**Kick-off: upright rack-driven slide for the gantry line**

Our gantry customers need a rack-and-pinion linear slide module to lower tools into a work area and lift them out again. Some will also mount it level. We ship it as a bare axis with its gearing. The customer adds the servo, switches, cables and guards. Plan on 300 a year.

**Performance**
- Payload 40 kg: upright at 3 m/s², and level with the slide fully out.
- Usable stroke at least 700 mm, at 1 m/s.
- Repeatability 0.1 mm, approached from one side.
- Retracted, the tool face may lie no more than 200 mm below the centre of the mounting holes. Nothing else may hang lower.

**Size and mass**
- At most 1,250 mm long, 240 mm wide and 330 mm high over the mounting face, without the motor.
- At most 40 kg, so that two people can lift it.

**What it meets**
- Cross slide: eight M8 threads in two rows 184 mm apart, four to a row at 60 mm.
- Tool: from its centre, M6 screws at (±88, 47), (±88, 0), (±88, −47) and (±42, −47), and 6 mm pins at (0, ±47).
- Servo: 130 frame, pilot 110, four M8 on a 145 circle, shaft 22 mm and up to 58 mm long with a 6 mm key. It gives 7.2 N m at 2,000 rpm and 21.5 N m peak, and has a 6 N m holding brake.

**Use**
- Indoor halls, 5 to 40 °C, light dust, two shifts.
- The guides must take grease without dismantling, and the gearing should need none.

**Cost**
- Works cost at most 2,500 euro without the servo. Processes and suppliers are open.

## Design

**What has to move**

The retraction limit settles the layout. If the beam were fixed and a carriage ran along it, at least 700 mm of beam would always hang in the work area. So the carriage bolts to the cross slide and the beam runs through it with the tool on its end. The motor then stays with the cross slide, and its cable doesn't follow the tool.

I allow 17 kg for the moving beam; as drawn it comes to nearly 18, which adds about 10 N. Upright, the drive must give (40 + 17) × (9.81 + 3) = 730 N. Level and fully out, the payload puts 400 N across the tool plate. The servo's peak is the third case, and it governs the gears and the shaft.

Length adds up as stroke, carriage, two buffers and two end plates: 771 + 275 + 34 + 32 = 1,112 mm. The 771 mm leaves 35 mm at each end of the 700 for limit switches. To stop within it from 1.11 m/s takes 1.11² / (2 × 0.035) = 17.6 m/s²; whether the servo's peak gives that depends on its rotor and has to be worked out.

**From servo to rack**

I take a module 2 helical rack, a stock item 1,000 mm long with 150 teeth. A 25-tooth pinion has a pitch radius of 26.5 mm and feeds 166.7 mm a turn. The 730 N needs 730 × 0.02653 = 19.4 N m, so direct drive from 7.2 N m is out. The ratio must exceed 19.4 / 7.2 = 2.7. At 1 m/s the pinion turns at 360 rpm, so the ratio must stay under 2000 / 360 = 5.6. I choose 5:1, which gives 1.11 m/s and asks 3.9 N m of the motor before losses. A 20-tooth pinion at 5:1 would reach only 0.89 m/s, and its root circle would touch the corners of a 30 mm shaft's keyway.

One planetary stage does this: sun 18, three planets 27, ring 72 teeth, module 1. A second stage would add another ring of about 42 mm and take the height from 299 to 341 mm, over the limit. A worm can hold a load by itself, but not at 5:1, where its lead is too steep. The servo's brake does that job. The load needs 57 × 9.81 × 0.0265 / 5 = 3.0 N m of its 6.

The reducer stands upright on the top plate, and the rack lies on the beam with its teeth sideways. Laid out sideways from the carriage, the reducer's 127 mm and its 12 mm plate would make the module about 320 mm wide.

**Beam, guides and box**

Two 42 mm guide blocks and a 24 mm rack need 108 mm side by side, and the beam is 80 mm wide. So one size 20 rail goes on each flank. The carriage's side plates then bolt straight to the blocks and carry the reducer. The blocks stand 176 mm apart along the beam. Fully out, the tool face is 942 mm from the carriage's middle, and payload and beam together load each outer block with about 1.4 kN.

A solid 80 × 80 beam would weigh 18.7 kg, some 12 kg more than a hollow one, and break the mass limit. A steel tube would need its fixings welded on and machined. The cost target decides for a 6063-T6 extrusion. One die, spread over 300 beams a year, gives the screw ports, the pads under the rack and the T-slots behind the rails. Steel nut strips in those slots take the rail screws. Apart from the rack's holes, only the seats and ends are machined.

A plain 80 × 80 × 4 tube has 1.17 × 10⁶ mm⁴, and the pads add to that. The 400 N acts 854 mm beyond the outer blocks, so the payload's stress stays under 342,000 × 40 / (1.17 × 10⁶) = 12 MPa. The tool sags by up to about 1 mm, before the beam's own weight and the give of the blocks.

The box is milled from 6061-T6 plate, 16 mm thick with 18 mm sides. Steel would add about 14 kg. At 300 a year I don't want casting tools either, and the two side plates are one part. Only the right one is dowelled. The left one floats on its screws' clearance to where its blocks put it, so nothing needs shims. The back plate is 210 mm wide, because the cross slide's screws must stand outside the 160 mm box.

**Setting the play**

Repeatability rests on the mesh. The reducer sits on a plate with four screw slots and two guide slots, and two M5 screws in a fixed bar draw it toward the rack. The pinion's teeth are thinned by 0.08 mm, which this takes up. The reducer keeps about 6.6 arcmin, or 0.05 mm at the rack. Upright, braking at 3 m/s² never outweighs gravity, so one flank stays loaded.

At the servo's peak the shaft carries 107.5 N m, or 4.05 kN at the rack. With the separating force that makes 4.34 kN, 37.5 mm outside bearings whose load centres are 38 mm apart: 8.6 and 4.3 kN, and a little more from the helix. Ball bearings with play would let the overhung pinion tilt. Two 32007X tapered rollers, back to back on a ground spacer, have none. Their cups sit in aluminium with 0.075 mm of interference as drawn. A rise of 40 K takes away about 0.027 mm, so they stay tight. How much of the bearings' 0.03 mm preload is left then must still be calculated.

The pinion is shrunk on, 0.02 to 0.04 mm tight, with a key and an end washer behind that. Friction should hold 180 N m, an estimate still to be tested.

**Making and buying**

The housing and the motor adapter are turned from bar and then milled square. The housing gets its cup seats and upper spigot in one chucking, the adapter its bearing seat and pilot. Sun and planets are hobbed from 16MnCr5 and case hardened. The pinion is hobbed from 42CrMo4 and induction hardened. All three have their flanks finished on a gear grinder. The ring is broached in tempered 42CrMo4, so no quench follows to distort it.

I buy the rack, rails, blocks, bearings, seals, needle cages, pins and buffers. The reducer's output keeps a common face, pilot 110 and four holes on a 130 circle, so a bought reducer can be priced against ours. There are no cables or hoses in the module as drawn; the rail clamp it must get for upright use will need a line to release it.

**Putting it together**

1. The nut strips slide into the beam, the rails go on, and the blocks run onto them.
2. The rack is screwed against its milled shoulder, with one dowel to set it lengthwise.
3. The side plates go onto the blocks. The back and top plates close the box, and the left side's box screws are tightened last.
4. The reducer is built, run and leak tested on the bench. Then the pinion is shrunk on at 180 °C.
5. The reducer goes down 4.6 mm back from its final place, where the teeth just clear the rack, then slides into mesh and is set.
6. The end plates, cleats and buffers follow.

The grease nipples face outward. A relief in each side plate leaves 13.5 mm between rail and plate, but the nipple's centre lies 6.5 mm from the rail, so even a slim 13 mm coupler has no clearance there.

**Check against the brief**

- Payload upright: met by the drive, 3.9 N m needed of 7.2, if losses and the rotor's acceleration stay within the other 3.3; the rotor's inertia must show that. Holding the load without the servo is missed until the rail clamp is in.
- Payload level: met for strength with the load's centre near the tool face: about 14 MPa with the beam's weight, or 42 with a notch factor of 3 at the rack's holes, against some 170 for 6063-T6. A sag of about 1 mm is the price of a slim beam.
- Stroke: met with the buffers, 771 mm between them; to be checked again with the shock absorbers.
- Speed: met by the drive, 1.11 m/s. A safe stop from it, should a limit switch fail, is missed: the buffers take 12 J of 35.
- Retraction: met with the buffers, 141 mm on them and 176 mm with 35 mm kept for the switch. Nothing else hangs lower: the carriage ends at 108 mm. The shock absorbers may add no more than 24 mm.
- Size: met as drawn, 1,112 × 210 × 299 mm, which leaves the shock absorbers 138 mm in length and 30 mm in width.
- Mass: 32 to 34 kg by estimate, to be weighed. Of the 40 kg that leaves 6 for shock absorbers and rail clamp.
- Repeatability: to be tested. In level use a reversal also shows the reducer's 0.05 mm and whatever play is left in the mesh.
- Cross slide, tool and servo faces: met as drawn, with M8 holes at 184 × 60 mm, the tool's M6 and pin holes where you ask for them, pilot 110, M8 on 145 and 59 mm of depth for the 58 mm shaft.
- Brake: met, 3.0 of 6 N m.
- Guide greasing: not shown. A coupler slimmer than 13 mm must be found and tried.
- Gearing without greasing: missed at the rack, which is open and needs grease from time to time. A felt gear could grease it from a cartridge, but someone must change the cartridge: would that do for you? The closed reducer is greased for life, to be tested.
- Dust, temperature and two shifts: to be tested. Before that I must calculate the teeth's strength at the servo's peak and the life of gears, bearings and guides.
- Cost: not costed, which must be done before release. The extrusion, the stock rack, the shared side plate and the absence of casting tools serve it.

Three weak spots remain. A pair of buffers takes an estimated 12 J. Homing downward at 0.3 m/s brings 57 × 0.3² / 2 = 2.6 J, and the weight 4.8 J over half the buffers' height; whether the rest covers the rotor and the servo's push is open until its inertia and a torque limit are known. Beam and payload at full speed carry 57 × 1.11² / 2 = 35 J, so the limit switches must brake them first. Because a switch can fail, shock absorbers that stop the loaded axis from full speed, with the servo still driving, must replace the buffers before any release. At the tool end they must stand beside the carriage to keep the retraction limit, and the gears must be checked for this stop, where the rotor's momentum adds to the servo's peak. That peak, 4.05 kN at the rack, adds 4 J to the 35 J for each millimetre of the absorbers' stroke, the weight of beam and payload going down upright adds another 0.6 J, and the rotor brings its own energy. Their stroke, force and seats have to be worked out, and for that I need the rotor's inertia. The gearing back-drives, so an upright load hangs on the servo's brake. Before release for upright use, the carriage must get a spring-applied rail clamp that holds the load whenever the servo is off or not yet fitted. It must hold more than 57 × 9.81 = 560 N. Between the blocks 176 − 69 = 107 mm of each rail are free for it; which clamp fits this low rail there, and how its line gets out, has to be worked out. The model still has the buffers instead of the shock absorbers, and it has no rail clamp yet. The rack is open and the end plates close on the carriage, so the customer's guard must keep hands away from both, and chips off the rack.

design.py (build123d, millimetres) builds the pieces and their assembly, and ends with product, the parts list, where each made piece names the folder of its shop programs. Part 1 of 2:

FILE: design.py
"""Rack-and-pinion linear slide module: a bare gantry axis with its planetary reducer, for a 130-frame servo."""
import math

from build123d import *


# Holes and fits
PITCH = {5: 0.8, 6: 1.0, 8: 1.25}
TAP_DRILL = {5: 4.2, 6: 5.0, 8: 6.8}
CLEARANCE = {5: 5.5, 6: 6.6, 8: 9.0}
COUNTERBORE = {5: 10.0, 6: 11.0, 8: 14.0}
COUNTERSINK = {5: 11.2, 8: 17.9}  # ISO 10642
EDGE = 0.5  # edge break and lead-in
MOUTH = 0.3  # chamfer at a hole's mouth
REAM_STOCK, REAM_RUNOUT = 0.2, 1.5
PILOT_PLAY, SPIGOT_PLAY = 0.06, 0.02  # the close spigots centre ring and sun on the carrier
DOWEL_D, DOWEL_L, DOWEL_IN = 6, 16, 10  # the longer end is pressed in
DOWEL_HOLE = DOWEL_L - DOWEL_IN + 1
PIN_PRESS, BEARING_PRESS, SEAL_PRESS = 0.02, 0.015, 0.2  # undersize reamers, m5 journals, DIN 3760 cases
PIN_PLAY = 0.02  # where a pin slips in
DOWEL_SEAT, DOWEL_SLIP = DOWEL_D - PIN_PRESS, DOWEL_D + PIN_PLAY
PRESSURE_ANGLE, ROOT_ROUND = 20, 0.38  # ISO 53

# Carriage: only the right side plate is dowelled; the left one floats on its screws' clearance to where its blocks put it
PLATE_T, SIDE_T = 16, 18
CARRIAGE_W, CARRIAGE_L = 160, 275
SIDE_H = 128
TOP_Z = PLATE_T + SIDE_H + PLATE_T
BACK_W, BACK_CORNER, TOP_CORNER = 210, 4, 2
SIDE_X, INNER_X = (CARRIAGE_W - SIDE_T) / 2, CARRIAGE_W / 2 - SIDE_T
BOX_SCREW_YS = (-120, -40, 40, 120)
BACK_DOWEL_YS, TOP_DOWEL_YS = (-80, 80), (-100, 100)
BOX_SCREWS = [(side * SIDE_X, y) for side in (-1, 1) for y in BOX_SCREW_YS]
BACK_DOWELS, TOP_DOWELS = ([(SIDE_X, y) for y in ys] for ys in (BACK_DOWEL_YS, TOP_DOWEL_YS))
BOX_DOWEL_SLOT = 1  # the first dowel places the plate; the second stands in a slot along the side plate and only squares it
M8_SINK, M8_THREAD = 9, 21
MOUNT_X, MOUNT_YS = 92, (-60, 0, 60, 120)
MOUNT_HOLES = [(side * MOUNT_X, y) for side in (-1, 1) for y in MOUNT_YS]
OPENING_D = 88  # for the reducer's nose

# Beam
BEAM, BEAM_L, BEAM_R = 80, 1080, 2
BEAM_Z = 68
WALL, WALL_R = 4, 1.5
PORT_X, PORT_Z, PORT_SLIT = 31, 32, 3.2  # screw ports
PORTS = [(i * PORT_X, k * PORT_Z) for i in (-1, 1) for k in (-1, 1)]
PAD_T, PAD_W, BOSS_W = 14, 30, 16  # under the rack and round the ports
BEAM_DOWELS = [(16, 33), (-16, -33)]
SLOT_MOUTH, SLOT_LIP, SLOT_W, SLOT_H = 6.4, 3.5, 12.6, 7  # T-slot behind each rail
STRIP_W, STRIP_T, STRIP_OVER = 12, 6, 20  # it runs on past the rail, under the cleat
RAIL_SEAT, SEAT_PLAY = 4, 0.1
RAIL_X = BEAM / 2 - RAIL_SEAT
RACK_SEAT, RACK_SEAT_W, RACK_BACK_X = 1, 26, 30

# Guides: size 20 low profile (EGR20 rail, EGH20CA block)
RAIL_W, RAIL_H, RAIL_L, RAIL_PITCH, RAIL_HOLES = 20, 15.5, 1050, 60, 18
RAIL_SHIFT = -8
RAIL_SINK = 8.5
RAIL_SCREW_YS = [(k - (RAIL_HOLES - 1) / 2) * RAIL_PITCH for k in range(RAIL_HOLES)]
BLOCK_W, BLOCK_H, BLOCK_L, BLOCK_LIFT, CAP_L = 42, 28, 48, 6, 10.5
BLOCK_HOLES, BLOCK_THREAD, BLOCK_Y = 32, 7, 88
BLOCK_PATTERN = [(i * BLOCK_HOLES / 2, k * BLOCK_HOLES / 2) for i in (-1, 1) for k in (-1, 1)]
BLOCK_SCREWS = [(end * BLOCK_Y + y, BEAM_Z - PLATE_T + z) for end in (-1, 1) for y, z in BLOCK_PATTERN]
BLOCK_SEAT = RAIL_X + BLOCK_H - INNER_X
BLOCK_SINK = 10
NIPPLE_Z = 22
GUN_W, GUN_L, GUN_RELIEF = 8, 12, 1  # lets a slim 13 mm grease coupler between rail and side plate

# End plates and buffers; holes are placed from the beam's axis
STOP_W, STOP_H, STOP_DROP = 165, 90, 3
TOOL_W, TOOL_H = 200, 120
END_CORNER = 2
BUFFER_D, BUFFER_TIP, BUFFER_L = 23, 16, 17
BUFFER_STUD, BUFFER_THREAD = 8, 10
STOP_BUFFERS = [(side * SIDE_X, 0) for side in (-1, 1)]
TOOL_BUFFERS = [(side * 73, -side * 23) for side in (-1, 1)]
TOOL_X, TOOL_Z = 88, 47
TOOL_THREADS = [(side * x, z) for side in (-1, 1) for x, z in ((TOOL_X, TOOL_Z), (TOOL_X, 0), (TOOL_X, -TOOL_Z), (42, -TOOL_Z))]
TOOL_DOWELS = [(0, TOOL_Z), (0, -TOOL_Z)]

# Cleats: one on each flank, between the rail's end and the tool plate
CLEAT_T, CLEAT_L, CLEAT_H = 16, 22, 70
CLEAT_HOLE_X, CLEAT_HOLE_ZS = (BEAM + CLEAT_T) / 2, (-27, 27)
CLEAT_SCREWS = [(side * CLEAT_HOLE_X, z) for side in (-1, 1) for z in CLEAT_HOLE_ZS]
CLEAT_Y, CLEAT_TOP = (BEAM_L - CLEAT_L) / 2, RAIL_SEAT + CLEAT_T
TONGUE_H, CLEAT_SINK, M6_SINK = RAIL_SEAT + SEAT_PLAY, 9, 7  # the tongue bears in the rail's seat
NIPPLE_WAY_W, NIPPLE_WAY = 12, 3  # the nipple passes here at the end of the stroke
STRIP_HOLE_YS = RAIL_SCREW_YS + [CLEAT_Y - RAIL_SHIFT]

# Rack and pinion: module 2 helical, the rack right-handed
RACK_M, HELIX = 2, 19 + 31 / 60 + 42 / 3600
RACK, RACK_L, RACK_TEETH = 24, 1000, 150
RACK_PITCH = RACK_L / RACK_TEETH
RACK_SHIFT, RACK_TRIM = 10, 13  # shorter than the standard rack at the tool end
RACK_HOLE_BACK, RACK_HOLE_PITCH, RACK_HOLES, RACK_DOWEL_END, RACK_SINK = 8, 125, 8, 31.7, 7
RACK_SCREW_YS = [(k - (RACK_HOLES - 1) / 2) * RACK_HOLE_PITCH for k in range(RACK_HOLES)]
RACK_DOWEL_YS = [end * (RACK_L / 2 - RACK_DOWEL_END) for end in (-1, 1)]
RACK_DOWEL_SLOT = 1  # one dowel, in a slot across the beam: it sets the rack lengthwise and the shoulder sets it across
RACK_HOLE_X = RACK_BACK_X - RACK_HOLE_BACK
RACK_Z = BEAM_Z + BEAM / 2 - RACK_SEAT
PINION_TEETH, PINION_W, PINION_L, PINION_HUB_D, PINION_BACKLASH = 25, 26, 36, 44, 0.08
PINION_R = PINION_TEETH * RACK_PITCH / (2 * math.pi)
PINION_RECESS_D, PINION_RECESS = 38, 6
END_WASHER_D, END_WASHER_T = 36, 5.5
# The pinion is shrunk on, 0.02 to 0.04 tight, and holds 180 N m or more by friction, against 108 at the servo's peak; the key alone would bear that at 120 MPa.
SHRINK, SHRINK_BAND = 0.03, [0, 0.01]  # shaft and bore are ground to the same band
KEY_W, KEY_H, KEY_L, KEY_SUNK, KEY_RISE = 8, 7, 28, 4, 3.3  # DIN 6885

# Reducer plate and adjuster; holes are placed from the reducer's axis
AXIS_X, AXIS_Y = RACK_BACK_X - (RACK - RACK_M) - PINION_R, -42
SEAT_W, SEAT_L, SEAT_T = 120, 158, 12
SLOT_X, SLOT_Y, SLOT_TRAVEL = 40, 69, 10  # a straight key passes the motor adapter
SLOT_WASHER = (8.4, 16, 1.6)  # ISO 7089
SEAT_SCREWS = [(i * SLOT_X, k * SLOT_Y) for i in (-1, 1) for k in (-1, 1)]
GUIDE_PINS, GUIDE_D, GUIDE_PLAY = [(0, -SLOT_Y), (0, SLOT_Y)], 8, 0.05
GUIDE_L, GUIDE_IN = 20, 11  # blind seats, so that no pin can drop onto the pinion
BAR_X, BAR_W, BAR_L, BAR_H = 66, 16, 90, 14
BAR_SCREW_YS, BAR_SINK = (-20, 20), 6.5
DRAW_YS, DRAW_SINK, DRAW_SINK_D = (-37.5, 37.5), 5.5, 9.5
DRAW_THREAD = 10

# Output housing: 115-frame flange, pilot 110, four holes on a 130 circle
FLANGE, FLANGE_T, FLANGE_R, FLANGE_PCD = 115, 14, 11, 130
BODY_D, HOUSING_H, BLEND, SPOT_D = 112, 30, 8, 15
PILOT_D, PILOT_H, NOSE_D, NOSE_H = 110, 5, 76, 25
SPIGOT_D, SPIGOT_H, WELL_D, WELL_Z = 84, 6, 70, 24
TIE_PCD = 100
TIE_THREAD, RING_DOWEL_ANGLE = 15, 45
OUT_BEARING, OUT_SEAL = (35, 62, 18), (50, 65, 8)  # bore, outside, width
IN_BEARING, IN_SEAL = (45, 75, 16), (50, 75, 8)
IN_BORE_CLIP, IN_SHAFT_CLIP = (78, 2.65, 2.5), (42.5, 1.85, 1.75)  # groove, its width, ring thickness
OUT_JOURNAL, IN_JOURNAL = OUT_BEARING[0] + BEARING_PRESS, IN_BEARING[0] + BEARING_PRESS
BALL_LAND = 0.32  # the inner ring's share of the section

# Output bearings: two 32007X back to back, their load centres 38 apart. The nut clamps both cones on the spacer, which is ground
# to give 0.03 of preload, so the shaft has no play. At peak torque they carry 8.9 and 4.6 kN (C0 54 kN) and tilt under 2 arcmin.
CUP_W, CUP_SMALL_D, CUP_ANGLE, CONE_RIB_D, CONE_NOSE_D = 14, 47.2, 16.8, 48, 42  # ISO 355 4CC
CUP_PRESS, CUP_SHOULDER_D = 0.075, 54  # about S7, still tight when the housing is 40 K warmer
CUP_SEAT = OUT_BEARING[1] - CUP_PRESS
SPACER_H, INNER_SPACER = 8, (35.1, CONE_NOSE_D)
NUT_THREAD, NUT_PITCH, NUT_H, NUT_LEAD = OUT_BEARING[0], 1.5, 9, 1  # its outside is the seal's track
SPANNER_PCD, SPANNER_D, SPANNER_DEPTH = 43, 3.5, 4
LOW_BEARING_Z = OUT_SEAL[2] - NOSE_H  # from the flange face
SPACER_Z = LOW_BEARING_Z + OUT_BEARING[2]
SHOULDER_Z = SPACER_Z + SPACER_H + OUT_BEARING[2]
NUT_Z = LOW_BEARING_Z - NUT_H

# Planetary stage, 5 : 1. Each tooth is thinned by BACKLASH: 4.6 arcmin at the output, and 2 more in the needles.
GEAR_M, SUN_TEETH, PLANET_TEETH, RING_TEETH, PLANETS, BACKLASH = 1, 18, 27, 72, 3, 0.015
RATIO = 1 + RING_TEETH / SUN_TEETH
ORBIT = GEAR_M * (SUN_TEETH + PLANET_TEETH) / 2
RING_D, RING_H = 114, 42
RING_GROOVE_Z, RING_GROOVE_W, RING_GROOVE = 13, 3, 0.8
RING_TEETH_Z, RING_TEETH_W, TOOTH_LEAD = 7, 17, 1  # the tooth ends that slide into mesh are chamfered
RING_ADDENDUM = 0.8  # in modules: the short tips keep out of the planets' root fillets
PIN_D, PIN_L, PIN_IN, THRUST_D, THRUST_T = 12, 28, 7, 18, 1
PIN_SEAT_BAND = [-0.014, 0.004]  # 12 R7
NEEDLE_D, PIN_UNDER, RACE_OVER = 1.5, 0.004, 0.01  # an h5 pin in a G6 bore leaves the needles 0.014
PLANET_W, PLANET_BORE, END_PLAY = 14.8, PIN_D + 2 * NEEDLE_D + RACE_OVER, 0.2
SUN_W, SHANK_D, SHANK_L, SHANK_PRESS = 17, 14, 12, 0.03  # the press holds 35 N m or more, against a peak of 21.5
SUN_KEY_W, SUN_KEY_L, SUN_KEY_SUNK, SUN_KEY_RISE = 5, 10, 3, 2.3  # DIN 6885
SUN_KEY_Z = SUN_W + SHANK_L / 2

# Carrier, from the end of its shaft, which stays short of the end washer so that the pinion is clamped against the nut
SHAFT_D, SHAFT_L, SHAFT_SHORT, SHAFT_THREAD = 30, 30, 0.5, 17
THREAD_L, THREAD_RELIEF_D, THREAD_RELIEF_W = 7.5, 32.7, 2.5
COLLAR_D, COLLAR_H, CARRIER_D, DISC_T = 44, 1, 66, 9
POST_H, POST_BORE, POST_PCD, POST_THREAD, BAY_R = 17, 34, 51, 12, 16
PINION_Z = NUT_Z - PINION_L
CARRIER_Z = PINION_Z + PINION_RECESS + SHAFT_SHORT
THREAD_END, JOURNAL_END = SHAFT_L + THREAD_L, SHOULDER_Z - CARRIER_Z
DISC_TOP = JOURNAL_END + COLLAR_H + DISC_T
CARRIER_H = DISC_TOP + POST_H
KEY_Z = SHAFT_L / 2
COVER_T, COVER_BORE, COVER_SEAT = 6, 28, 4.2  # the blind seats keep the pins in

# Motor adapter, from its seat on the ring gear: 130-frame servo face, pilot 110, four M8 on a 145 circle
ADAPTER, ADAPTER_CORNERS_D, ADAPTER_R, ADAPTER_H, SQUARE_H, NECK_D = 130, 168, 6, 55, 30, 128
MOTOR_PILOT_D, MOTOR_PILOT_H, MOTOR_PCD, MOTOR_THREAD = 110, 11, 145, 18
ADAPTER_SPIGOT_H, SKIRT_BORE = 17, 72  # the skirt enters the ring gear before the sun meets the planets
LIP_D, LIP_Z, IN_BEARING_Z, IN_SEAL_Z, TIE_SINK = 68, -10, -6, 13, 29
CORNER_POCKET, CORNER_POCKET_R, CORNER_POCKET_H = [(8, 60.5), (43, 43), (44.5, 60.5)], (2.2, 5, 2.2), 18  # tips rounded for the cutter
CELL_IN, CELL_OUT, CELL_R, CELL_H = 40, 54.5, 2.7, 10
CELLS = [(9.5, 44), (46, 80.5), (99.5, 146)]  # from and to, degrees; repeated half a turn on
TIE_CELL = 7.5  # degrees each side of a tie screw
KEYHOLE_D, KEYHOLE_Y = 12, 21

# Clamp hub, from its lower end: for a 22 shaft up to 58 long with a 6 mm key; the plug on its floor lies 59 under the motor face
HUB_D, HUB_H, HUB_BORE, HUB_KEY_W, HUB_KEY_RISE, SLIT = 50, 61, 22, 6, 2.8, 1.5
HUB_NOSE_D, HUB_NOSE_H, HUB_SHOULDER, HUB_FLOOR = 26, 7, 27, SHANK_L
WAIST_D, WAIST_Z, WAIST_H, SLIT_Z, RELIEF_D, RELIEF_H = 33, 39, 5, 40, 29, 5
PLUG_T, PLUG_SEAT_H, PLUG_PRESS = 1, 2, 0.08  # the plug shuts the sun's keyway, and with it the gear room
RELIEF_Z = HUB_FLOOR + PLUG_SEAT_H
CLAMP_Y, CLAMP_Z, CLAMP_SEAT = 18, 51.5, 7
HUB_Z = HOUSING_H + RING_H + IN_BEARING_Z + IN_BEARING[2] - HUB_SHOULDER
KEYHOLE_Z = HUB_Z + CLAMP_Z - HOUSING_H - RING_H

HUB_ANGLE = -50
CARRIER_ANGLE = HUB_ANGLE / RATIO
PLANET_RATIO = -SUN_TEETH / PLANET_TEETH * (1 - 1 / RATIO)
FLANGE_Z = TOP_Z + SEAT_T
LEAN = math.tan(math.radians(HELIX))
MESH_Y = AXIS_Y + PINION_R * math.radians(CARRIER_ANGLE) - (RACK_Z + RACK / 2 - FLANGE_Z - PINION_Z) * LEAN
BEAM_Y = math.remainder(MESH_Y - RACK_SHIFT, RACK_PITCH)
HALF_STROKE = BEAM_L / 2 - BUFFER_L - CARRIAGE_L / 2

BOTTOM = (Align.CENTER, Align.CENTER, Align.MIN)
TOP = (Align.CENTER, Align.CENTER, Align.MAX)


def polar(radius, angle):
    return radius * math.cos(math.radians(angle)), radius * math.sin(math.radians(angle))


def circle_of(pcd, count, first=0):
    return [polar(pcd / 2, first + k * 360 / count) for k in range(count)]


def from_axis(points):
    return [(AXIS_X + x, AXIS_Y + y) for x, y in points]


FLANGE_SCREWS = circle_of(FLANGE_PCD, 4, 45)
MOTOR_SCREWS = circle_of(MOTOR_PCD, 4, 45)
TIE_SCREWS = circle_of(TIE_PCD, 4)
LOW_DOWEL, HIGH_DOWEL = circle_of(TIE_PCD, 2, RING_DOWEL_ANGLE)
PLANET_PINS = circle_of(2 * ORBIT, PLANETS)
POST_SCREWS = circle_of(POST_PCD, PLANETS, 180 / PLANETS)
SPANNER_HOLES = circle_of(SPANNER_PCD, 4)
BAR_SCREWS = [(BAR_X, AXIS_Y + y) for y in BAR_SCREW_YS]


def at(origin, normal):
    """A place whose z points along normal: a hole there goes in against it."""
    return Plane(origin=origin, z_dir=normal).location


def up(points, z):
    return [at((x, y, z), (0, 0, 1)) for x, y in points]


def down(points, z):
    return [at((x, y, z), (0, 0, -1)) for x, y in points]


def chamfered_hole(places, d, depth):
    with Locations(*places):
        CounterSinkHole(d / 2, d / 2 + MOUTH, depth, 90)


def tapped_hole(places, d, depth):
    """A blind thread, drilled three pitches deeper."""
    chamfered_hole(places, d, depth)
    with Locations(*places):
        Hole(TAP_DRILL[d] / 2, depth + 3 * PITCH[d])


def reamed_hole(places, d, depth):
    chamfered_hole(places, d, depth)
    with Locations(*places):
        Hole(round(d - REAM_STOCK, 1) / 2, depth + REAM_RUNOUT)


def dowel_slot_outline(face):
    with BuildSketch(face) as outline:
        SlotCenterToCenter(BOX_DOWEL_SLOT, DOWEL_SLIP)
    return outline.sketch


def dowel_hole_and_slot(plate, hole, slot):
    """The slip fits for a pair of box dowels; the slot runs along y."""
    reamed_hole([hole], DOWEL_SLIP, DOWEL_HOLE)
    face = Plane(origin=slot.position, x_dir=(0, 1, 0), z_dir=Plane(slot).z_dir)
    extrude(dowel_slot_outline(face), -DOWEL_HOLE, mode=Mode.SUBTRACT)
    chamfer(plate.edges(Select.LAST).group_by(Axis(face.origin, face.z_dir))[-1], MOUTH)


def counterbored_hole(places, d, sink, depth, head=None):
    with Locations(*places):
        CounterBoreHole(CLEARANCE[d] / 2, (head or COUNTERBORE[d]) / 2, sink, depth)


def broken(corners):
    """An outline of (r, z) corners; a third number chamfers that corner."""
    points = []
    for k, (r, z, *size) in enumerate(corners):
        if not size:
            points.append((r, z))
            continue
        for r2, z2, *_ in (corners[k - 1], corners[(k + 1) % len(corners)]):
            share = size[0] / math.hypot(r2 - r, z2 - z)
            points.append((r + (r2 - r) * share, z + (z2 - z) * share))
    return points


def half_section(corners):
    with BuildSketch(Plane.XZ) as section:
        with BuildLine():
            Polyline(broken(corners), close=True)
        make_face()
    return section.sketch


def ring_section(bore, outside, height, edge=EDGE):
    return [(bore / 2, 0, edge), (outside / 2, 0, edge), (outside / 2, height, edge), (bore / 2, height, edge)]


def groove(d, root, z, width):
    """The corners of a groove in a diameter d, met from z toward z + width."""
    return [(d / 2, z), (root / 2, z), (root / 2, z + width), (d / 2, z + width)]


def plate_outline(width, length, corner):
    with BuildSketch() as outline:
        Rectangle(width, length)
        chamfer(outline.vertices(), corner)
    return outline.sketch


def break_rims(part, axis=Axis.Z):
    faces = part.faces().sort_by(axis)
    chamfer(faces[0].edges() + faces[-1].edges(), EDGE)


def flank(module, teeth, radii, backlash, helix=0):
    """Radius and half tooth angle along an involute flank, in the plane of rotation."""
    pitch_r = module * teeth / 2 / math.cos(math.radians(helix))
    pressure = math.atan(math.tan(math.radians(PRESSURE_ANGLE)) / math.cos(math.radians(helix)))
    base_r = pitch_r * math.cos(pressure)
    half = math.pi / (2 * teeth) - backlash / (2 * pitch_r) + math.tan(pressure) - pressure
    rolls = [math.acos(min(base_r / r, 1)) for r in radii]
    return [(r, math.degrees(half - math.tan(roll) + roll)) for r, roll in zip(radii, rolls)]


def gear_outline(module, teeth, backlash, helix=0):
    """Involute teeth with rounded roots; one tooth points along x."""
    pitch_r = module * teeth / 2 / math.cos(math.radians(helix))
    start = pitch_r - module * (0.55 if teeth < 20 else 0.75)
    side = flank(module, teeth, [start + (pitch_r + module - start) * k / 5 for k in range(6)], backlash, helix)
    step, root_r = 360 / teeth, pitch_r - 1.25 * module
    foot = side[0][1] + math.degrees(ROOT_ROUND * module / root_r)
    with BuildSketch() as outline:
        with BuildLine():
            for k in range(teeth):
                rise = [polar(r, k * step - a) for r, a in side]
                fall = [polar(r, k * step + a) for r, a in reversed(side)]
                Spline(rise)
                ThreePointArc(rise[-1], polar(pitch_r + module, k * step), fall[0])
                Spline(fall)
                root = CenterArc((0, 0), root_r, k * step + foot, step - 2 * foot)
                TangentArc(root @ 0, fall[-1], tangent=-(root % 0))
                TangentArc(root @ 1, polar(start, (k + 1) * step - side[0][1]), tangent=root % 1)
        make_face()
    return outline.sketch


def ring_teeth():
    """The inside of the ring gear, with involute flanks; one gap lies along x."""
    pitch_r, step = GEAR_M * RING_TEETH / 2, 360 / RING_TEETH
    side = flank(GEAR_M, RING_TEETH, [pitch_r + GEAR_M * k for k in (-RING_ADDENDUM, -0.25, 0.5, 1.25)], -BACKLASH)
    with BuildSketch() as outline:
        with BuildLine():
            for k in range(RING_TEETH):
                rise = [polar(r, k * step - a) for r, a in side]
                fall = [polar(r, k * step + a) for r, a in reversed(side)]
                Spline(rise)
                Line(rise[-1], fall[0])
                Spline(fall)
                Line(fall[-1], polar(side[0][0], (k + 1) * step - side[0][1]))
        make_face()
    return outline.sketch


def tip_lead(teeth, z, way):
    """The section that chamfers a spur gear's tips at its end face z; the teeth lie toward way."""
    r = GEAR_M * (teeth + 2) / 2
    return half_section([(r - 2 * TOOTH_LEAD, z - way * TOOTH_LEAD), (r + TOOTH_LEAD, z - way * TOOTH_LEAD), (r + TOOTH_LEAD, z + 2 * way * TOOTH_LEAD)])


def key_outline(floor, z, length, width):
    """A round-ended key along z, seen from +x."""
    with BuildSketch(Plane.YZ.offset(floor)) as outline:
        with Locations((0, z)):
            SlotOverall(length, width, rotation=90)
    return outline.sketch


# Carriage

def make_back_plate():
    with BuildPart() as plate:
        extrude(plate_outline(BACK_W, CARRIAGE_L, BACK_CORNER), PLATE_T)
        break_rims(plate)
        chamfered_hole(up(MOUNT_HOLES, PLATE_T), CLEARANCE[8], PLATE_T)
        counterbored_hole(down(BOX_SCREWS, 0), 8, M8_SINK, PLATE_T)
        dowel_hole_and_slot(plate, *up(BACK_DOWELS, PLATE_T))
    return plate.part


def make_side_plate():
    """The inner face lies at x = 0, with a seat for the guide blocks along it."""
    with BuildPart() as plate:
        Box(SIDE_T, CARRIAGE_L, SIDE_H, align=(Align.MIN, Align.CENTER, Align.MIN))
        break_rims(plate, Axis.X)
        with Locations((0, 0, BEAM_Z - PLATE_T)):
            Box(2 * BLOCK_SEAT, CARRIAGE_L, BLOCK_W + SEAT_PLAY, mode=Mode.SUBTRACT)
        with BuildSketch(Plane.YZ):
            with Locations([(end * CARRIAGE_L / 2, BEAM_Z - PLATE_T) for end in (-1, 1)]):
                SlotOverall(2 * GUN_L, GUN_W)
        extrude(amount=BLOCK_SEAT + GUN_RELIEF, mode=Mode.SUBTRACT)
        counterbored_hole([at((SIDE_T, y, z), (1, 0, 0)) for y, z in BLOCK_SCREWS], 5, BLOCK_SINK, SIDE_T)
        for edge, z, dowel_ys in ((down, 0, BACK_DOWEL_YS), (up, SIDE_H, TOP_DOWEL_YS)):
            tapped_hole(edge([(SIDE_T / 2, y) for y in BOX_SCREW_YS], z), 8, M8_THREAD)
            reamed_hole(edge([(SIDE_T / 2, y) for y in dowel_ys], z), DOWEL_SEAT, DOWEL_IN)
    return plate.part


def make_top_plate():
    with BuildPart() as plate:
        extrude(plate_outline(CARRIAGE_W, CARRIAGE_L, TOP_CORNER), PLATE_T)
        with Locations((AXIS_X, AXIS_Y, PLATE_T)):
            Hole(OPENING_D / 2)
        break_rims(plate)
        counterbored_hole(up(BOX_SCREWS, PLATE_T), 8, M8_SINK, PLATE_T)
        chamfered_hole(up(from_axis(SEAT_SCREWS), PLATE_T), 8, PLATE_T)  # M8
        chamfered_hole(up(BAR_SCREWS, PLATE_T), 6, PLATE_T)  # M6
        reamed_hole(up(from_axis(GUIDE_PINS), PLATE_T), GUIDE_D - PIN_PRESS, GUIDE_IN)
        dowel_hole_and_slot(plate, *down(TOP_DOWELS, 0))
    return plate.part


def make_reducer_plate():
    with BuildPart() as plate:
        extrude(plate_outline(SEAT_W, SEAT_L, TOP_CORNER), SEAT_T)
        Hole(PILOT_D / 2)
        break_rims(plate)
        with BuildSketch():
            with Locations(SEAT_SCREWS):
                SlotCenterToCenter(SLOT_TRAVEL, CLEARANCE[8])
            with Locations(GUIDE_PINS):
                SlotCenterToCenter(SLOT_TRAVEL, GUIDE_D + GUIDE_PLAY)
        extrude(amount=SEAT_T, mode=Mode.SUBTRACT)
        chamfered_hole(up(FLANGE_SCREWS, SEAT_T), 8, SEAT_T)  # M8
        tapped_hole([at((SEAT_W / 2, y, SEAT_T / 2), (1, 0, 0)) for y in DRAW_YS], 5, DRAW_THREAD)
    return plate.part


def make_adjuster_bar():
    with BuildPart() as bar:
        Box(BAR_W, BAR_L, BAR_H, align=BOTTOM)
        break_rims(bar)
        counterbored_hole(up([(0, y) for y in BAR_SCREW_YS], BAR_H), 6, BAR_SINK, BAR_H)
        counterbored_hole([at((BAR_W / 2, y, SEAT_T / 2), (1, 0, 0)) for y in DRAW_YS], 5, DRAW_SINK, BAR_W, DRAW_SINK_D)
    return bar.part


# Moving beam

def beam_section():
    """The extruded section, across x and up z; it is the same turned half round."""
    slot_x = RAIL_X - SLOT_LIP - SLOT_H
    with BuildSketch() as hollow:
        Rectangle(BEAM - 2 * WALL, BEAM - 2 * WALL)
        with PolarLocations(0, 2):
            with Locations((BEAM / 2, BEAM / 2)):
                Rectangle(PAD_W, PAD_T, align=(Align.MAX, Align.MAX), mode=Mode.SUBTRACT)
            with Locations((-BEAM / 2, BEAM / 2)):
                Rectangle(BOSS_W, PAD_T, align=(Align.MIN, Align.MAX), mode=Mode.SUBTRACT)
            with Locations((slot_x - WALL, 0)):
                Rectangle(BEAM / 2, SLOT_W + 2 * WALL, align=(Align.MIN, Align.CENTER), mode=Mode.SUBTRACT)
            with Locations((RAIL_X - WALL, 0)):
                Rectangle(BEAM / 2, RAIL_W + 2 * WALL, align=(Align.MIN, Align.CENTER), mode=Mode.SUBTRACT)
        fillet(hollow.vertices(), WALL_R)
    with BuildSketch() as section:
        RectangleRounded(BEAM, BEAM, BEAM_R)
        add(hollow.sketch, mode=Mode.SUBTRACT)
        with Locations(PORTS):
            Circle(TAP_DRILL[8] / 2, mode=Mode.SUBTRACT)
        with Locations([(x, math.copysign(BEAM / 2 - PAD_T, z)) for x, z in PORTS]):
            Rectangle(PORT_SLIT, 2 * WALL, mode=Mode.SUBTRACT)
        with PolarLocations(slot_x, 2):
            Rectangle(SLOT_H, SLOT_W, align=(Align.MIN, Align.CENTER), mode=Mode.SUBTRACT)
            Rectangle(BEAM / 2, SLOT_MOUTH, align=(Align.MIN, Align.CENTER), mode=Mode.SUBTRACT)
    return section.sketch


def make_beam():
    seat_z = BEAM / 2 - RACK_SEAT
    with BuildPart() as beam:
        extrude(Plane.XZ * beam_section(), BEAM_L / 2, both=True)
        with Locations((BEAM / 2, 0, 0), (-BEAM / 2, 0, 0)):
            Box(2 * RAIL_SEAT, BEAM_L, RAIL_W + SEAT_PLAY, mode=Mode.SUBTRACT)
        with Locations((RACK_BACK_X - RACK_SEAT_W / 2, 0, BEAM / 2)):
            Box(RACK_SEAT_W, BEAM_L, 2 * RACK_SEAT, mode=Mode.SUBTRACT)
        chamfered_hole(up([(RACK_HOLE_X, RACK_SHIFT + y) for y in RACK_SCREW_YS], seat_z), 6, PAD_T)
        with BuildSketch(Plane.XY.offset(seat_z)):
            with Locations((RACK_HOLE_X, RACK_SHIFT + RACK_DOWEL_YS[1])):
                SlotCenterToCenter(RACK_DOWEL_SLOT, DOWEL_SLIP)
        extrude(amount=-DOWEL_HOLE, mode=Mode.SUBTRACT)
        for end in (-1, 1):
            chamfered_hole([at((x, end * BEAM_L / 2, z), (0, end, 0)) for x, z in PORTS], 8, M8_THREAD)
            chamfered_hole([at((x, end * BEAM_L / 2, z), (0, end, 0)) for x, z in BEAM_DOWELS], DOWEL_SEAT, DOWEL_IN)
    return beam.part


def make_nut_strip():
    with BuildPart() as strip:
        with Locations((0, STRIP_OVER / 2, 0)):
            Box(STRIP_W, RAIL_L + STRIP_OVER, STRIP_T, align=TOP)
        chamfered_hole(up([(0, y) for y in STRIP_HOLE_YS], 0), 5, STRIP_T)
    return strip.part


def make_cleat():
    """It lies as a rail does: the tongue bears at z = 0, and y runs along the beam."""
    with BuildPart() as cleat:
        with Locations((0, 0, TONGUE_H)):
            Box(CLEAT_H, CLEAT_L, CLEAT_TOP - TONGUE_H, align=BOTTOM)
        Box(RAIL_W, CLEAT_L, TONGUE_H, align=BOTTOM)
        break_rims(cleat)
        with Locations((0, 0, CLEAT_TOP)):
            Box(NIPPLE_WAY_W, CLEAT_L, NIPPLE_WAY, align=TOP, mode=Mode.SUBTRACT)
        counterbored_hole(up([(0, 0)], CLEAT_TOP), 5, CLEAT_SINK, CLEAT_TOP)
        chamfered_hole([at((x, CLEAT_L / 2, CLEAT_HOLE_X - RAIL_X), (0, 1, 0)) for x in CLEAT_HOLE_ZS], 6, CLEAT_L)  # M6
    return cleat.part


def end_plate_holes(inward, buffers):
    """The plate's inner face lies at y = 0 and looks along inward."""
    counterbored_hole([at((x, -inward * PLATE_T, z), (0, -inward, 0)) for x, z in PORTS], 8, M8_SINK, PLATE_T)
    reamed_hole([at((x, 0, z), (0, inward, 0)) for x, z in BEAM_DOWELS], DOWEL_SLIP, DOWEL_HOLE)
    tapped_hole([at((x, 0, z), (0, inward, 0)) for x, z in buffers], 6, BUFFER_THREAD)


def make_stop_plate():
    with BuildPart() as plate:
        extrude(Plane.XZ * Pos(0, -STOP_DROP) * plate_outline(STOP_W, STOP_H, END_CORNER), PLATE_T, dir=(0, -1, 0))
        break_rims(plate, Axis.Y)
        end_plate_holes(1, STOP_BUFFERS)
    return plate.part


def make_tool_plate():
    with BuildPart() as plate:
        extrude(Plane.XZ * plate_outline(TOOL_W, TOOL_H, END_CORNER), PLATE_T, dir=(0, 1, 0))
        break_rims(plate, Axis.Y)
        end_plate_holes(-1, TOOL_BUFFERS)
        counterbored_hole([at((x, PLATE_T, z), (0, 1, 0)) for x, z in CLEAT_SCREWS], 6, M6_SINK, PLATE_T)
        chamfered_hole([at((x, PLATE_T, z), (0, 1, 0)) for x, z in TOOL_THREADS], 6, PLATE_T)  # M6
        chamfered_hole([at((x, PLATE_T, z), (0, 1, 0)) for x, z in TOOL_DOWELS], DOWEL_D, PLATE_T)
    return plate.part


# Reducer: half sections, outside from the bottom up, then inside from the top down

def housing_section(flange_r):
    seat, seal, spigot = CUP_SEAT / 2, OUT_SEAL[1] / 2, (SPIGOT_D - SPIGOT_PLAY) / 2
    pilot = (PILOT_D - PILOT_PLAY) / 2
    return [(seal, -NOSE_H, EDGE), (NOSE_D / 2, -NOSE_H, 1), (NOSE_D / 2, -PILOT_H), (pilot, -PILOT_H, EDGE), (pilot, 0),
            (flange_r, 0), (flange_r, FLANGE_T), (BODY_D / 2, FLANGE_T, BLEND), (BODY_D / 2, HOUSING_H, EDGE), (spigot, HOUSING_H),
            (spigot, HOUSING_H + SPIGOT_H, EDGE), (WELL_D / 2, HOUSING_H + SPIGOT_H, EDGE), (WELL_D / 2, WELL_Z), (seat, WELL_Z, EDGE),
            *groove(CUP_SEAT, CUP_SHOULDER_D, SPACER_Z + SPACER_H, -SPACER_H), (seat, LOW_BEARING_Z, EDGE), (seal, LOW_BEARING_Z)]


def make_output_housing():
    with BuildPart() as housing:
        revolve(half_section(housing_section(FLANGE)))
        with BuildSketch():
            Circle(2 * FLANGE)
            RectangleRounded(FLANGE, FLANGE, FLANGE_R, mode=Mode.SUBTRACT)
        extrude(amount=HOUSING_H, mode=Mode.SUBTRACT)
        with Locations(up(FLANGE_SCREWS, FLANGE_T)):
            Cylinder(SPOT_D / 2, BLEND, align=BOTTOM, mode=Mode.SUBTRACT)
        chamfered_hole(up(FLANGE_SCREWS, FLANGE_T), CLEARANCE[8], FLANGE_T)
        tapped_hole(up(TIE_SCREWS, HOUSING_H), 6, TIE_THREAD)
        reamed_hole(up([LOW_DOWEL], HOUSING_H), DOWEL_SEAT, DOWEL_IN)
    return housing.part


RING_BLANK_D = GEAR_M * (RING_TEETH - 2 * RING_ADDENDUM) - 0.4
RING_SECTION = [(SPIGOT_D / 2, 0, EDGE), (RING_D / 2, 0, EDGE), *groove(RING_D, RING_D - 2 * RING_GROOVE, RING_GROOVE_Z - RING_GROOVE_W / 2, RING_GROOVE_W),
                (RING_D / 2, RING_H, EDGE), (SPIGOT_D / 2, RING_H, EDGE), (SPIGOT_D / 2, RING_TEETH_Z + RING_TEETH_W),
                (RING_BLANK_D / 2, RING_TEETH_Z + RING_TEETH_W), (RING_BLANK_D / 2, RING_TEETH_Z, TOOTH_LEAD), (SPIGOT_D / 2, RING_TEETH_Z)]


def make_ring_gear():
    with BuildPart() as ring:
        revolve(half_section(RING_SECTION))
        extrude(ring_teeth(), RING_H, dir=(0, 0, 1), mode=Mode.SUBTRACT)
        chamfered_hole(up(TIE_SCREWS, RING_H), CLEARANCE[6], RING_H)
        reamed_hole(down([LOW_DOWEL], 0) + up([HIGH_DOWEL], RING_H), DOWEL_SLIP, DOWEL_HOLE)
    return ring.part


def adapter_section(square_r):
    bore, spigot, floor = IN_BEARING[1], (SPIGOT_D - SPIGOT_PLAY) / 2, ADAPTER_H - MOTOR_PILOT_H
    clip_z = IN_BEARING_Z + IN_BEARING[2]
    return [(SKIRT_BORE / 2, -ADAPTER_SPIGOT_H, EDGE), (spigot, -ADAPTER_SPIGOT_H, 1), (spigot, 0), (NECK_D / 2, 0, 1), (NECK_D / 2, ADAPTER_H - SQUARE_H),
            (square_r, ADAPTER_H - SQUARE_H), (square_r, ADAPTER_H), (MOTOR_PILOT_D / 2, ADAPTER_H, EDGE), (MOTOR_PILOT_D / 2, floor), (bore / 2, floor, EDGE),
            *groove(bore, IN_BORE_CLIP[0], clip_z + IN_BORE_CLIP[1], -IN_BORE_CLIP[1]), (bore / 2, IN_BEARING_Z), (LIP_D / 2, IN_BEARING_Z, EDGE),
            (LIP_D / 2, LIP_Z, EDGE), (SKIRT_BORE / 2, LIP_Z)]


def adapter_outline():
    """A square whose corners lie on a circle."""
    with BuildSketch() as outline:
        Rectangle(ADAPTER, ADAPTER)
        Circle(ADAPTER_CORNERS_D / 2, mode=Mode.INTERSECT)
        fillet(outline.vertices(), ADAPTER_R)
    return outline.sketch


def corner_pockets():
    """The two pockets beside one motor screw."""
    with BuildSketch() as pockets:
        Polygon(*CORNER_POCKET, align=None)
        for corner, radius in zip(CORNER_POCKET, CORNER_POCKET_R):
            fillet(pockets.vertices().sort_by_distance(corner)[0], radius)
        mirror(about=Plane(origin=(0, 0, 0), z_dir=(1, -1, 0)))
    return pockets.sketch


def floor_cells():
    """The curved pockets in one half of the pilot's floor."""
    with BuildSketch() as cells:
        for start, end in CELLS + [(angle - TIE_CELL, angle + TIE_CELL) for angle in (0, 90)]:
            with BuildLine():
                inner, outer = (CenterArc((0, 0), r, start, end - start) for r in (CELL_IN, CELL_OUT))
                Line(inner @ 0, outer @ 0)
                Line(inner @ 1, outer @ 1)
            make_face()
        fillet(cells.vertices(), CELL_R)
    return cells.sketch


def make_motor_adapter():
    with BuildPart() as adapter:
        revolve(half_section(adapter_section(ADAPTER)))
        with BuildSketch():
            Circle(2 * ADAPTER)
            add(adapter_outline(), mode=Mode.SUBTRACT)
        extrude(amount=ADAPTER_H, mode=Mode.SUBTRACT)
        chamfer(adapter.faces().sort_by(Axis.Z)[-1].outer_wire().edges(), EDGE)
        for sketch, count, z, depth in ((corner_pockets(), 4, ADAPTER_H, CORNER_POCKET_H), (floor_cells(), 2, ADAPTER_H - MOTOR_PILOT_H, CELL_H)):
            with BuildSketch(Plane.XY.offset(z)):
                with PolarLocations(0, count):
                    add(sketch)
            extrude(amount=depth, dir=(0, 0, -1), mode=Mode.SUBTRACT)
        tapped_hole(up(MOTOR_SCREWS, ADAPTER_H), 8, MOTOR_THREAD)
        counterbored_hole(up(TIE_SCREWS, ADAPTER_H), 6, TIE_SINK, ADAPTER_H)
        with Locations([at((side * ADAPTER / 2, -side * KEYHOLE_Y, KEYHOLE_Z), (side, 0, 0)) for side in (-1, 1)]):
            Hole(KEYHOLE_D / 2, ADAPTER / 2)
        reamed_hole(down([HIGH_DOWEL], 0), DOWEL_SEAT, DOWEL_IN)
    return adapter.part


CARRIER_SECTION = [(0, 0), ((SHAFT_D + SHRINK) / 2, 0, EDGE), ((SHAFT_D + SHRINK) / 2, SHAFT_L), (NUT_THREAD / 2, SHAFT_L, NUT_LEAD), (NUT_THREAD / 2, THREAD_END),
                   *groove(OUT_JOURNAL, THREAD_RELIEF_D, THREAD_END, THREAD_RELIEF_W)[1:], (OUT_JOURNAL / 2, JOURNAL_END),
                   (COLLAR_D / 2, JOURNAL_END, EDGE), (COLLAR_D / 2, DISC_TOP - DISC_T), (CARRIER_D / 2, DISC_TOP - DISC_T, EDGE),
                   (CARRIER_D / 2, CARRIER_H, EDGE), (POST_BORE / 2, CARRIER_H, EDGE), (POST_BORE / 2, DISC_TOP), (0, DISC_TOP)]
KEY_FLOOR, SUN_KEY_FLOOR = SHAFT_D / 2 - KEY_SUNK, SHANK_D / 2 - SUN_KEY_SUNK


def make_carrier():
    with BuildPart() as carrier:
        revolve(half_section(CARRIER_SECTION))
        with Locations(up(PLANET_PINS, DISC_TOP)):
            Cylinder(BAY_R, POST_H, align=BOTTOM, mode=Mode.SUBTRACT)
        chamfered_hole(up(PLANET_PINS, DISC_TOP), PIN_D - PIN_PRESS, PIN_IN)
        tapped_hole(up(POST_SCREWS, CARRIER_H), 5, POST_THREAD)
        tapped_hole(down([(0, 0)], 0), 8, SHAFT_THREAD)
        extrude(key_outline(KEY_FLOOR, KEY_Z, KEY_L, KEY_W), KEY_H, mode=Mode.SUBTRACT)
    return carrier.part


COVER_SECTION = ring_section(COVER_BORE, CARRIER_D, COVER_T)


def make_carrier_cover():
    with BuildPart() as cover:
        revolve(half_section(COVER_SECTION))
        with Locations(down(PLANET_PINS, 0)):
            Hole((PIN_D + PIN_PLAY) / 2, COVER_SEAT)
        chamfer(cover.edges(Select.LAST).group_by(Axis.Z)[0], MOUTH)
        with Locations(up(POST_SCREWS, COVER_T)):
            CounterSinkHole(CLEARANCE[5] / 2, COUNTERSINK[5] / 2, COVER_T, 90)
    return cover.part


def make_planet():
    with BuildPart() as planet:
        extrude(gear_outline(GEAR_M, PLANET_TEETH, BACKLASH), PLANET_W)
        Hole(PLANET_BORE / 2)
        chamfer(planet.edges().filter_by(lambda edge: edge.is_closed), EDGE)
        for z, way in ((0, 1), (PLANET_W, -1)):
            revolve(tip_lead(PLANET_TEETH, z, way), mode=Mode.SUBTRACT)
    return planet.part


def make_sun_gear():
    """The keyseat lies along x."""
    with BuildPart() as sun:
        extrude(gear_outline(GEAR_M, SUN_TEETH, BACKLASH), SUN_W)
        with Locations((0, 0, SUN_W)):
            Cylinder((SHANK_D + SHANK_PRESS) / 2, SHANK_L, align=BOTTOM)
        chamfer(sun.edges().sort_by(Axis.Z)[-1], EDGE)
        revolve(tip_lead(SUN_TEETH, 0, 1), mode=Mode.SUBTRACT)
        extrude(key_outline(SUN_KEY_FLOOR, SUN_KEY_Z, SUN_KEY_L, SUN_KEY_W), SUN_KEY_W, mode=Mode.SUBTRACT)
    return sun.part


HUB_GROOVE_Z = HUB_SHOULDER - IN_BEARING[2] - IN_SHAFT_CLIP[1]
HUB_SECTION = [(SHANK_D / 2, 0, EDGE), (HUB_NOSE_D / 2, 0, EDGE), (HUB_NOSE_D / 2, HUB_NOSE_H), (IN_JOURNAL / 2, HUB_NOSE_H, EDGE),
               *groove(IN_JOURNAL, IN_SHAFT_CLIP[0], HUB_GROOVE_Z, IN_SHAFT_CLIP[1]), (IN_JOURNAL / 2, HUB_SHOULDER), (HUB_D / 2, HUB_SHOULDER, EDGE),
               *groove(HUB_D, WAIST_D, WAIST_Z, WAIST_H), (HUB_D / 2, HUB_H, EDGE), (HUB_BORE / 2, HUB_H, EDGE),
               *groove(HUB_BORE, RELIEF_D, RELIEF_Z + RELIEF_H, -RELIEF_H)[:3], (HUB_BORE / 2, RELIEF_Z, EDGE), (HUB_BORE / 2, HUB_FLOOR), (SHANK_D / 2, HUB_FLOOR)]
CLAMP_SEATS = [at((side * CLAMP_SEAT, -side * CLAMP_Y, CLAMP_Z), (side, 0, 0)) for side in (-1, 1)]


def make_clamp_hub():
    """Both keyways lie along x, the slits along y."""
    with BuildPart() as hub:
        revolve(half_section(HUB_SECTION))
        with Locations((0, 0, RELIEF_Z + RELIEF_H)):
            Box(HUB_BORE / 2 + HUB_KEY_RISE, HUB_KEY_W, HUB_H, align=(Align.MIN, Align.CENTER, Align.MIN), mode=Mode.SUBTRACT)
        with Locations((0, 0, SLIT_Z)):
            Box(SLIT, HUB_D, HUB_H, align=BOTTOM, mode=Mode.SUBTRACT)
        for side in (-1, 1):
            with BuildSketch(Plane.YZ.offset(side * CLAMP_SEAT)):
                SlotCenterPoint((-side * HUB_D / 2, CLAMP_Z), (-side * CLAMP_Y, CLAMP_Z), COUNTERBORE[6])
            extrude(amount=side * HUB_D / 2, mode=Mode.SUBTRACT)
        with Locations(CLAMP_SEATS):
            Hole(CLEARANCE[6] / 2, CLAMP_SEAT)
            Hole(6 / 2, HUB_D)  # M6
        Box(SHANK_D / 2 + SUN_KEY_RISE, SUN_KEY_W, HUB_FLOOR, align=(Align.MIN, Align.CENTER, Align.MIN), mode=Mode.SUBTRACT)
    return hub.part


def turned(corners):
    with BuildPart() as piece:
        revolve(half_section(corners))
    return piece.part


def nut_section(bore):
    """Both chamfers of the bore end just outside the thread."""
    mouth = (NUT_THREAD - bore) / 2 + EDGE
    return [(bore / 2, 0, mouth), (OUT_SEAL[0] / 2, 0, NUT_LEAD), (OUT_SEAL[0] / 2, NUT_H, EDGE), (bore / 2, NUT_H, mouth)]


def make_bearing_nut():
    with BuildPart() as nut:
        revolve(half_section(nut_section(NUT_THREAD)))
        with Locations(down(SPANNER_HOLES, 0)):
            Hole(SPANNER_D / 2, SPANNER_DEPTH)
    return nut.part


def make_inner_spacer():
    return turned(ring_section(*INNER_SPACER, SPACER_H))


def make_pinion():
    """Left-handed; the keyway and, at the lower face, one tooth lie along x."""
    with BuildPart() as pinion:
        outline = gear_outline(RACK_M, PINION_TEETH, PINION_BACKLASH, HELIX).face()
        add(Solid.extrude_linear_with_rotation(outline, (0, 0, 0), (0, 0, PINION_W), -math.degrees(PINION_W * LEAN / PINION_R)))
        with Locations((0, 0, PINION_W)):
            Cylinder(PINION_HUB_D / 2, PINION_L - PINION_W, align=BOTTOM)
        with Locations(down([(0, 0)], 0)):
            CounterBoreHole(SHAFT_D / 2, PINION_RECESS_D / 2, PINION_RECESS, PINION_L)
        chamfer(pinion.edges().group_by(Axis.Z)[-1], EDGE)
        Box(SHAFT_D / 2 + KEY_RISE, KEY_W, PINION_L, align=(Align.MIN, Align.CENTER, Align.MIN), mode=Mode.SUBTRACT)
    return pinion.part


def make_end_washer():
    with BuildPart() as washer:
        Cylinder(END_WASHER_D / 2, END_WASHER_T, align=BOTTOM)
        break_rims(washer)
        with Locations(down([(0, 0)], 0)):
            CounterSinkHole(CLEARANCE[8] / 2, COUNTERSINK[8] / 2, END_WASHER_T, 90)
    return washer.part


# Bought parts

def make_rack():
    """The back lies at x = 0 and the teeth point to -x."""
    pitch_x, slope = RACK_M - RACK, math.tan(math.radians(PRESSURE_ANGLE)) / math.cos(math.radians(HELIX))
    mouth, root = (RACK_PITCH / 4 + RACK_M * k * slope for k in (1.5, -1.25))
    gap = [(pitch_x - 1.5 * RACK_M, -mouth), (pitch_x + 1.25 * RACK_M, -root), (pitch_x + 1.25 * RACK_M, root), (pitch_x - 1.5 * RACK_M, mouth)]
    with BuildPart() as rack:
        with Locations((0, -RACK_L / 2, 0)):
            Box(RACK, RACK_L - RACK_TRIM, RACK, align=(Align.MAX, Align.MIN, Align.MIN))
        with BuildSketch():
            with Locations((0, RACK / 2 * LEAN)):
                with GridLocations(1, RACK_PITCH, 1, RACK_TEETH + 1):
                    Polygon(*gap, align=None)
        extrude(amount=RACK * math.hypot(1, LEAN), dir=Vector(0, -LEAN, 1).normalized(), mode=Mode.SUBTRACT)
        counterbored_hole(up([(-RACK_HOLE_BACK, y) for y in RACK_SCREW_YS], RACK), 6, RACK_SINK, RACK)
        chamfered_hole(up([(-RACK_HOLE_BACK, y) for y in RACK_DOWEL_YS], RACK), DOWEL_SEAT, RACK)
    return rack.part


def rail_outline(play=0):
    half = [(10, 0), (10, 4), (7.5, 6.5), (7.5, 9), (10, 11.5), (10, 13), (8.5, 13.8), (7.8, RAIL_H)]  # ball tracks as flats
    half = [(x + play, z + play * (z == RAIL_H)) for x, z in half]
    with BuildSketch(Plane.XZ) as outline:
        Polygon(*half, *[(-x, z) for x, z in reversed(half)], align=None)
    return outline.sketch


def make_rail():
    with BuildPart() as rail:
        extrude(rail_outline(), RAIL_L / 2, both=True)
        with Locations(up([(0, y) for y in RAIL_SCREW_YS], RAIL_H)):
            CounterBoreHole(6 / 2, 9.5 / 2, RAIL_SINK, RAIL_H)
    return rail.part


def saddle(width, top, length, play):
    with BuildPart() as part:
        with Locations((0, 0, BLOCK_LIFT)):
            Box(width, length, top - BLOCK_LIFT, align=BOTTOM)
        chamfer(part.edges().filter_by(Axis.Y), 0.8)
        extrude(rail_outline(play), length, both=True, mode=Mode.SUBTRACT)
    return part.part


def make_guide_block():
    with BuildPart() as block:
        add(saddle(BLOCK_W, BLOCK_H, BLOCK_L, 0.05))
        with Locations(up(BLOCK_PATTERN, BLOCK_H)):
            Hole(5 / 2, BLOCK_THREAD)
    return block.part


def make_block_cap():
    return saddle(BLOCK_W - 1, BLOCK_H - 1, CAP_L, 0.2)


def make_grease_nipple():
    with BuildPart() as nipple:
        with BuildSketch():
            RegularPolygon(7 / 2, 6, major_radius=False)
        extrude(amount=4)
        revolve(half_section([(0, 4), (2.2, 4), (2.2, 7), (3.25, 9), (3.25, 10), (2, 12), (0, 12)]))
    return nipple.part

def make_buffer():
    with BuildPart() as buffer:
        Cone(BUFFER_D / 2, BUFFER_TIP / 2, BUFFER_L, align=BOTTOM)
        fillet(buffer.edges().sort_by(Axis.Z)[-1], 1.5)
        Cylinder(6 / 2, BUFFER_STUD, align=TOP)  # a steel stud moulded in, drawn as one with the rubber
    return buffer.part


def make_cap_screw(d, length):
    head, socket = {5: (8.5, 4), 6: (10, 5), 8: (13, 6)}[d]
    with BuildPart() as screw:
        revolve(half_section([(0, -length), (d / 2, -length, 0.6), (d / 2, 0), (head / 2, 0), (head / 2, d, d / 12), (0, d)]))
        with BuildSketch(Plane.XY.offset(d)):
            RegularPolygon(socket / 2, 6, major_radius=False)
        extrude(amount=-0.55 * d, mode=Mode.SUBTRACT)
    return screw.part


def make_countersunk_screw(d, length):
    head, socket = COUNTERSINK[d], {5: 3, 8: 5}[d]
    with BuildPart() as screw:
        revolve(half_section([(0, -length), (d / 2, -length, d / 10), (d / 2, (d - head) / 2), (head / 2, 0), (0, 0)]))
        with BuildSketch():
            RegularPolygon(socket / 2, 6, major_radius=False)
        extrude(amount=-0.44 * d, mode=Mode.SUBTRACT)
    return screw.part


def make_dowel(d, length):
    return turned([(0, 0), (d / 2, 0, min(d / 10, 0.8)), (d / 2, length, min(d / 10, 0.8)), (0, length)])


def make_ring(bore, outside, height):
    return turned([corner[:2] for corner in ring_section(bore, outside, height)])


def make_inner_ring(bore, outside, width):
    land = (bore + BALL_LAND * (outside - bore)) / 2
    return turned([(bore / 2, 0, 0.6), (land, 0), (land, width), (bore / 2, width, 0.6)])


def make_outer_ring(bore, outside, width):
    # The balls and their cage are one band on this ring, set back from the faces
    land, rim = (bore + BALL_LAND * (outside - bore)) / 2 + 0.05, (bore + 0.72 * (outside - bore)) / 2
    return turned([(land, 1), (rim, 1), (rim, 0), (outside / 2, 0, 0.6), (outside / 2, width, 0.6), (rim, width), (rim, width - 1), (land, width - 1)])


def raceway(z):
    return CUP_SMALL_D / 2 + z * math.tan(math.radians(CUP_ANGLE)), z


def make_bearing_cup():
    """The broad face lies at z = 0."""
    return turned([raceway(0), (OUT_BEARING[1] / 2, 0, 0.6), (OUT_BEARING[1] / 2, CUP_W, 0.3), raceway(CUP_W)])


def make_bearing_cone():
    # The rollers and their cage are one band on this ring, which bears on the cup without play
    bore, width = OUT_BEARING[0] / 2, OUT_BEARING[2]
    return turned([(bore, 0, 0.3), (CONE_NOSE_D / 2, 0), (CONE_NOSE_D / 2, 1.5), raceway(1.5), raceway(CUP_W - 1),
                   (CONE_RIB_D / 2, width - 3), (CONE_RIB_D / 2, width), (bore, width, 0.6)])


def make_lip_seal(bore, outside, width):
    """The closed side lies at z = 0."""
    r, rim = bore / 2, (outside + SEAL_PRESS) / 2  # one piece of rubber, without its steel case and garter spring
    return turned([(r + 1, 0), (rim, 0, EDGE), (rim, width, EDGE), (rim - 2, width), (rim - 2, 2), (r + 3, 2), (r + 2.5, width - 1), (r + 1, width - 1), (r - 0.1, width - 2.5), (r + 1, width - 4)])


def make_circlip(groove_d, thickness, reach):
    """An open ring with two eyes; reach is its width from the groove, outward on a shaft and inward in a bore."""
    r = groove_d / 2
    with BuildPart() as clip:
        with BuildSketch():
            Circle(max(r, r + reach))
            Circle(min(r, r + reach), mode=Mode.SUBTRACT)
            Rectangle(groove_d, groove_d / 6, align=(Align.MIN, Align.CENTER), mode=Mode.SUBTRACT)
            with Locations([polar(r + 0.6 * reach, angle) for angle in (-16, 16)]):
                Circle(1, mode=Mode.SUBTRACT)
        extrude(amount=thickness)
    return clip.part


def make_hub_plug():
    # It slips down the motor bore domed and is flattened in its seat, which spreads it; it is drawn flattened
    with BuildPart() as plug:
        Cylinder((HUB_BORE + PLUG_PRESS) / 2, PLUG_T, align=BOTTOM)
    return plug.part


def make_key(length, width, height):
    with BuildPart() as key:
        extrude(key_outline(0, 0, length, width), height)
    return key.part


if __name__ == "__main__":
    m5x12, m5x16, m5x20, m5x35 = (make_cap_screw(5, length) for length in (12, 16, 20, 35))
    m6x20, m6x25, m6x30, m6x80 = (make_cap_screw(6, length) for length in (20, 25, 30, 80))
    m8x25, cover_screw = make_cap_screw(8, 25), make_countersunk_screw(5, 16)
    dowel, guide_pin, planet_pin = make_dowel(DOWEL_D, DOWEL_L), make_dowel(GUIDE_D, GUIDE_L), make_dowel(PIN_D - PIN_UNDER, PIN_L)
    washer, thrust_washer = make_ring(*SLOT_WASHER), make_ring(PIN_D + 0.1, THRUST_D, THRUST_T)
    cage, planet = make_ring(PLANET_BORE - 2 * NEEDLE_D, PLANET_BORE, PLANET_W), make_planet()
    side_plate, cup, cone = make_side_plate(), make_bearing_cup(), make_bearing_cone()
    rail, strip, block, cap, nipple, cleat, buffer = make_rail(), make_nut_strip(), make_guide_block(), make_block_cap(), make_grease_nipple(), make_cleat(), make_buffer()

    flip = Rot(180, 0, 0)
    sides = [Pos(INNER_X, 0, PLATE_T), Pos(-INNER_X, 0, PLATE_T) * Rot(0, 0, 180)]
    flanks = [Pos(side * RAIL_X, 0, BEAM_Z) * Rot(0, side * 90, 0) for side in (1, -1)]
    blocks = [place * Pos(0, end * BLOCK_Y, 0) for place in flanks for end in (-1, 1)]
    rails = [Pos(0, BEAM_Y + RAIL_SHIFT, 0) * place for place in flanks]
    cleats = [Pos(0, BEAM_Y + CLEAT_Y, 0) * place for place in flanks]
    beam_at = Pos(0, BEAM_Y, BEAM_Z)
    rack_at = Pos(RACK_BACK_X, BEAM_Y + RACK_SHIFT, RACK_Z)
    ends = {end: beam_at * Pos(0, end * BEAM_L / 2, 0) for end in (-1, 1)}
    seat_at = Pos(AXIS_X, AXIS_Y, TOP_Z)
    reducer = Pos(AXIS_X, AXIS_Y, FLANGE_Z)
    bearings = [reducer * Pos(0, 0, SPACER_Z) * flip, reducer * Pos(0, 0, SPACER_Z + SPACER_H)]
    adapter_at = reducer * Pos(0, 0, HOUSING_H + RING_H)
    carrier_at = reducer * Pos(0, 0, CARRIER_Z) * Rot(0, 0, CARRIER_ANGLE)
    pinion_at = reducer * Pos(0, 0, PINION_Z) * Rot(0, 0, CARRIER_ANGLE)
    hub_at = reducer * Pos(0, 0, HUB_Z) * Rot(0, 0, HUB_ANGLE)
    pins = [carrier_at * Pos(x, y, DISC_TOP) for x, y in PLANET_PINS]
    planets = [pin * Pos(0, 0, THRUST_T + END_PLAY / 2) * Rot(0, 0, PLANET_RATIO * HUB_ANGLE) for pin in pins]

    assembly = Compound(children=[
        Pos(0, 0, 0) * make_back_plate(),  # Back plate-1
        *[place * side_plate for place in sides],  # Side plate
        Pos(0, 0, TOP_Z - PLATE_T) * make_top_plate(),  # Top plate-1
        *[place * m8x25 for place in down(BOX_SCREWS, M8_SINK)],  # Back plate screw
        *[place * m8x25 for place in up(BOX_SCREWS, TOP_Z - M8_SINK)],  # Top plate screw
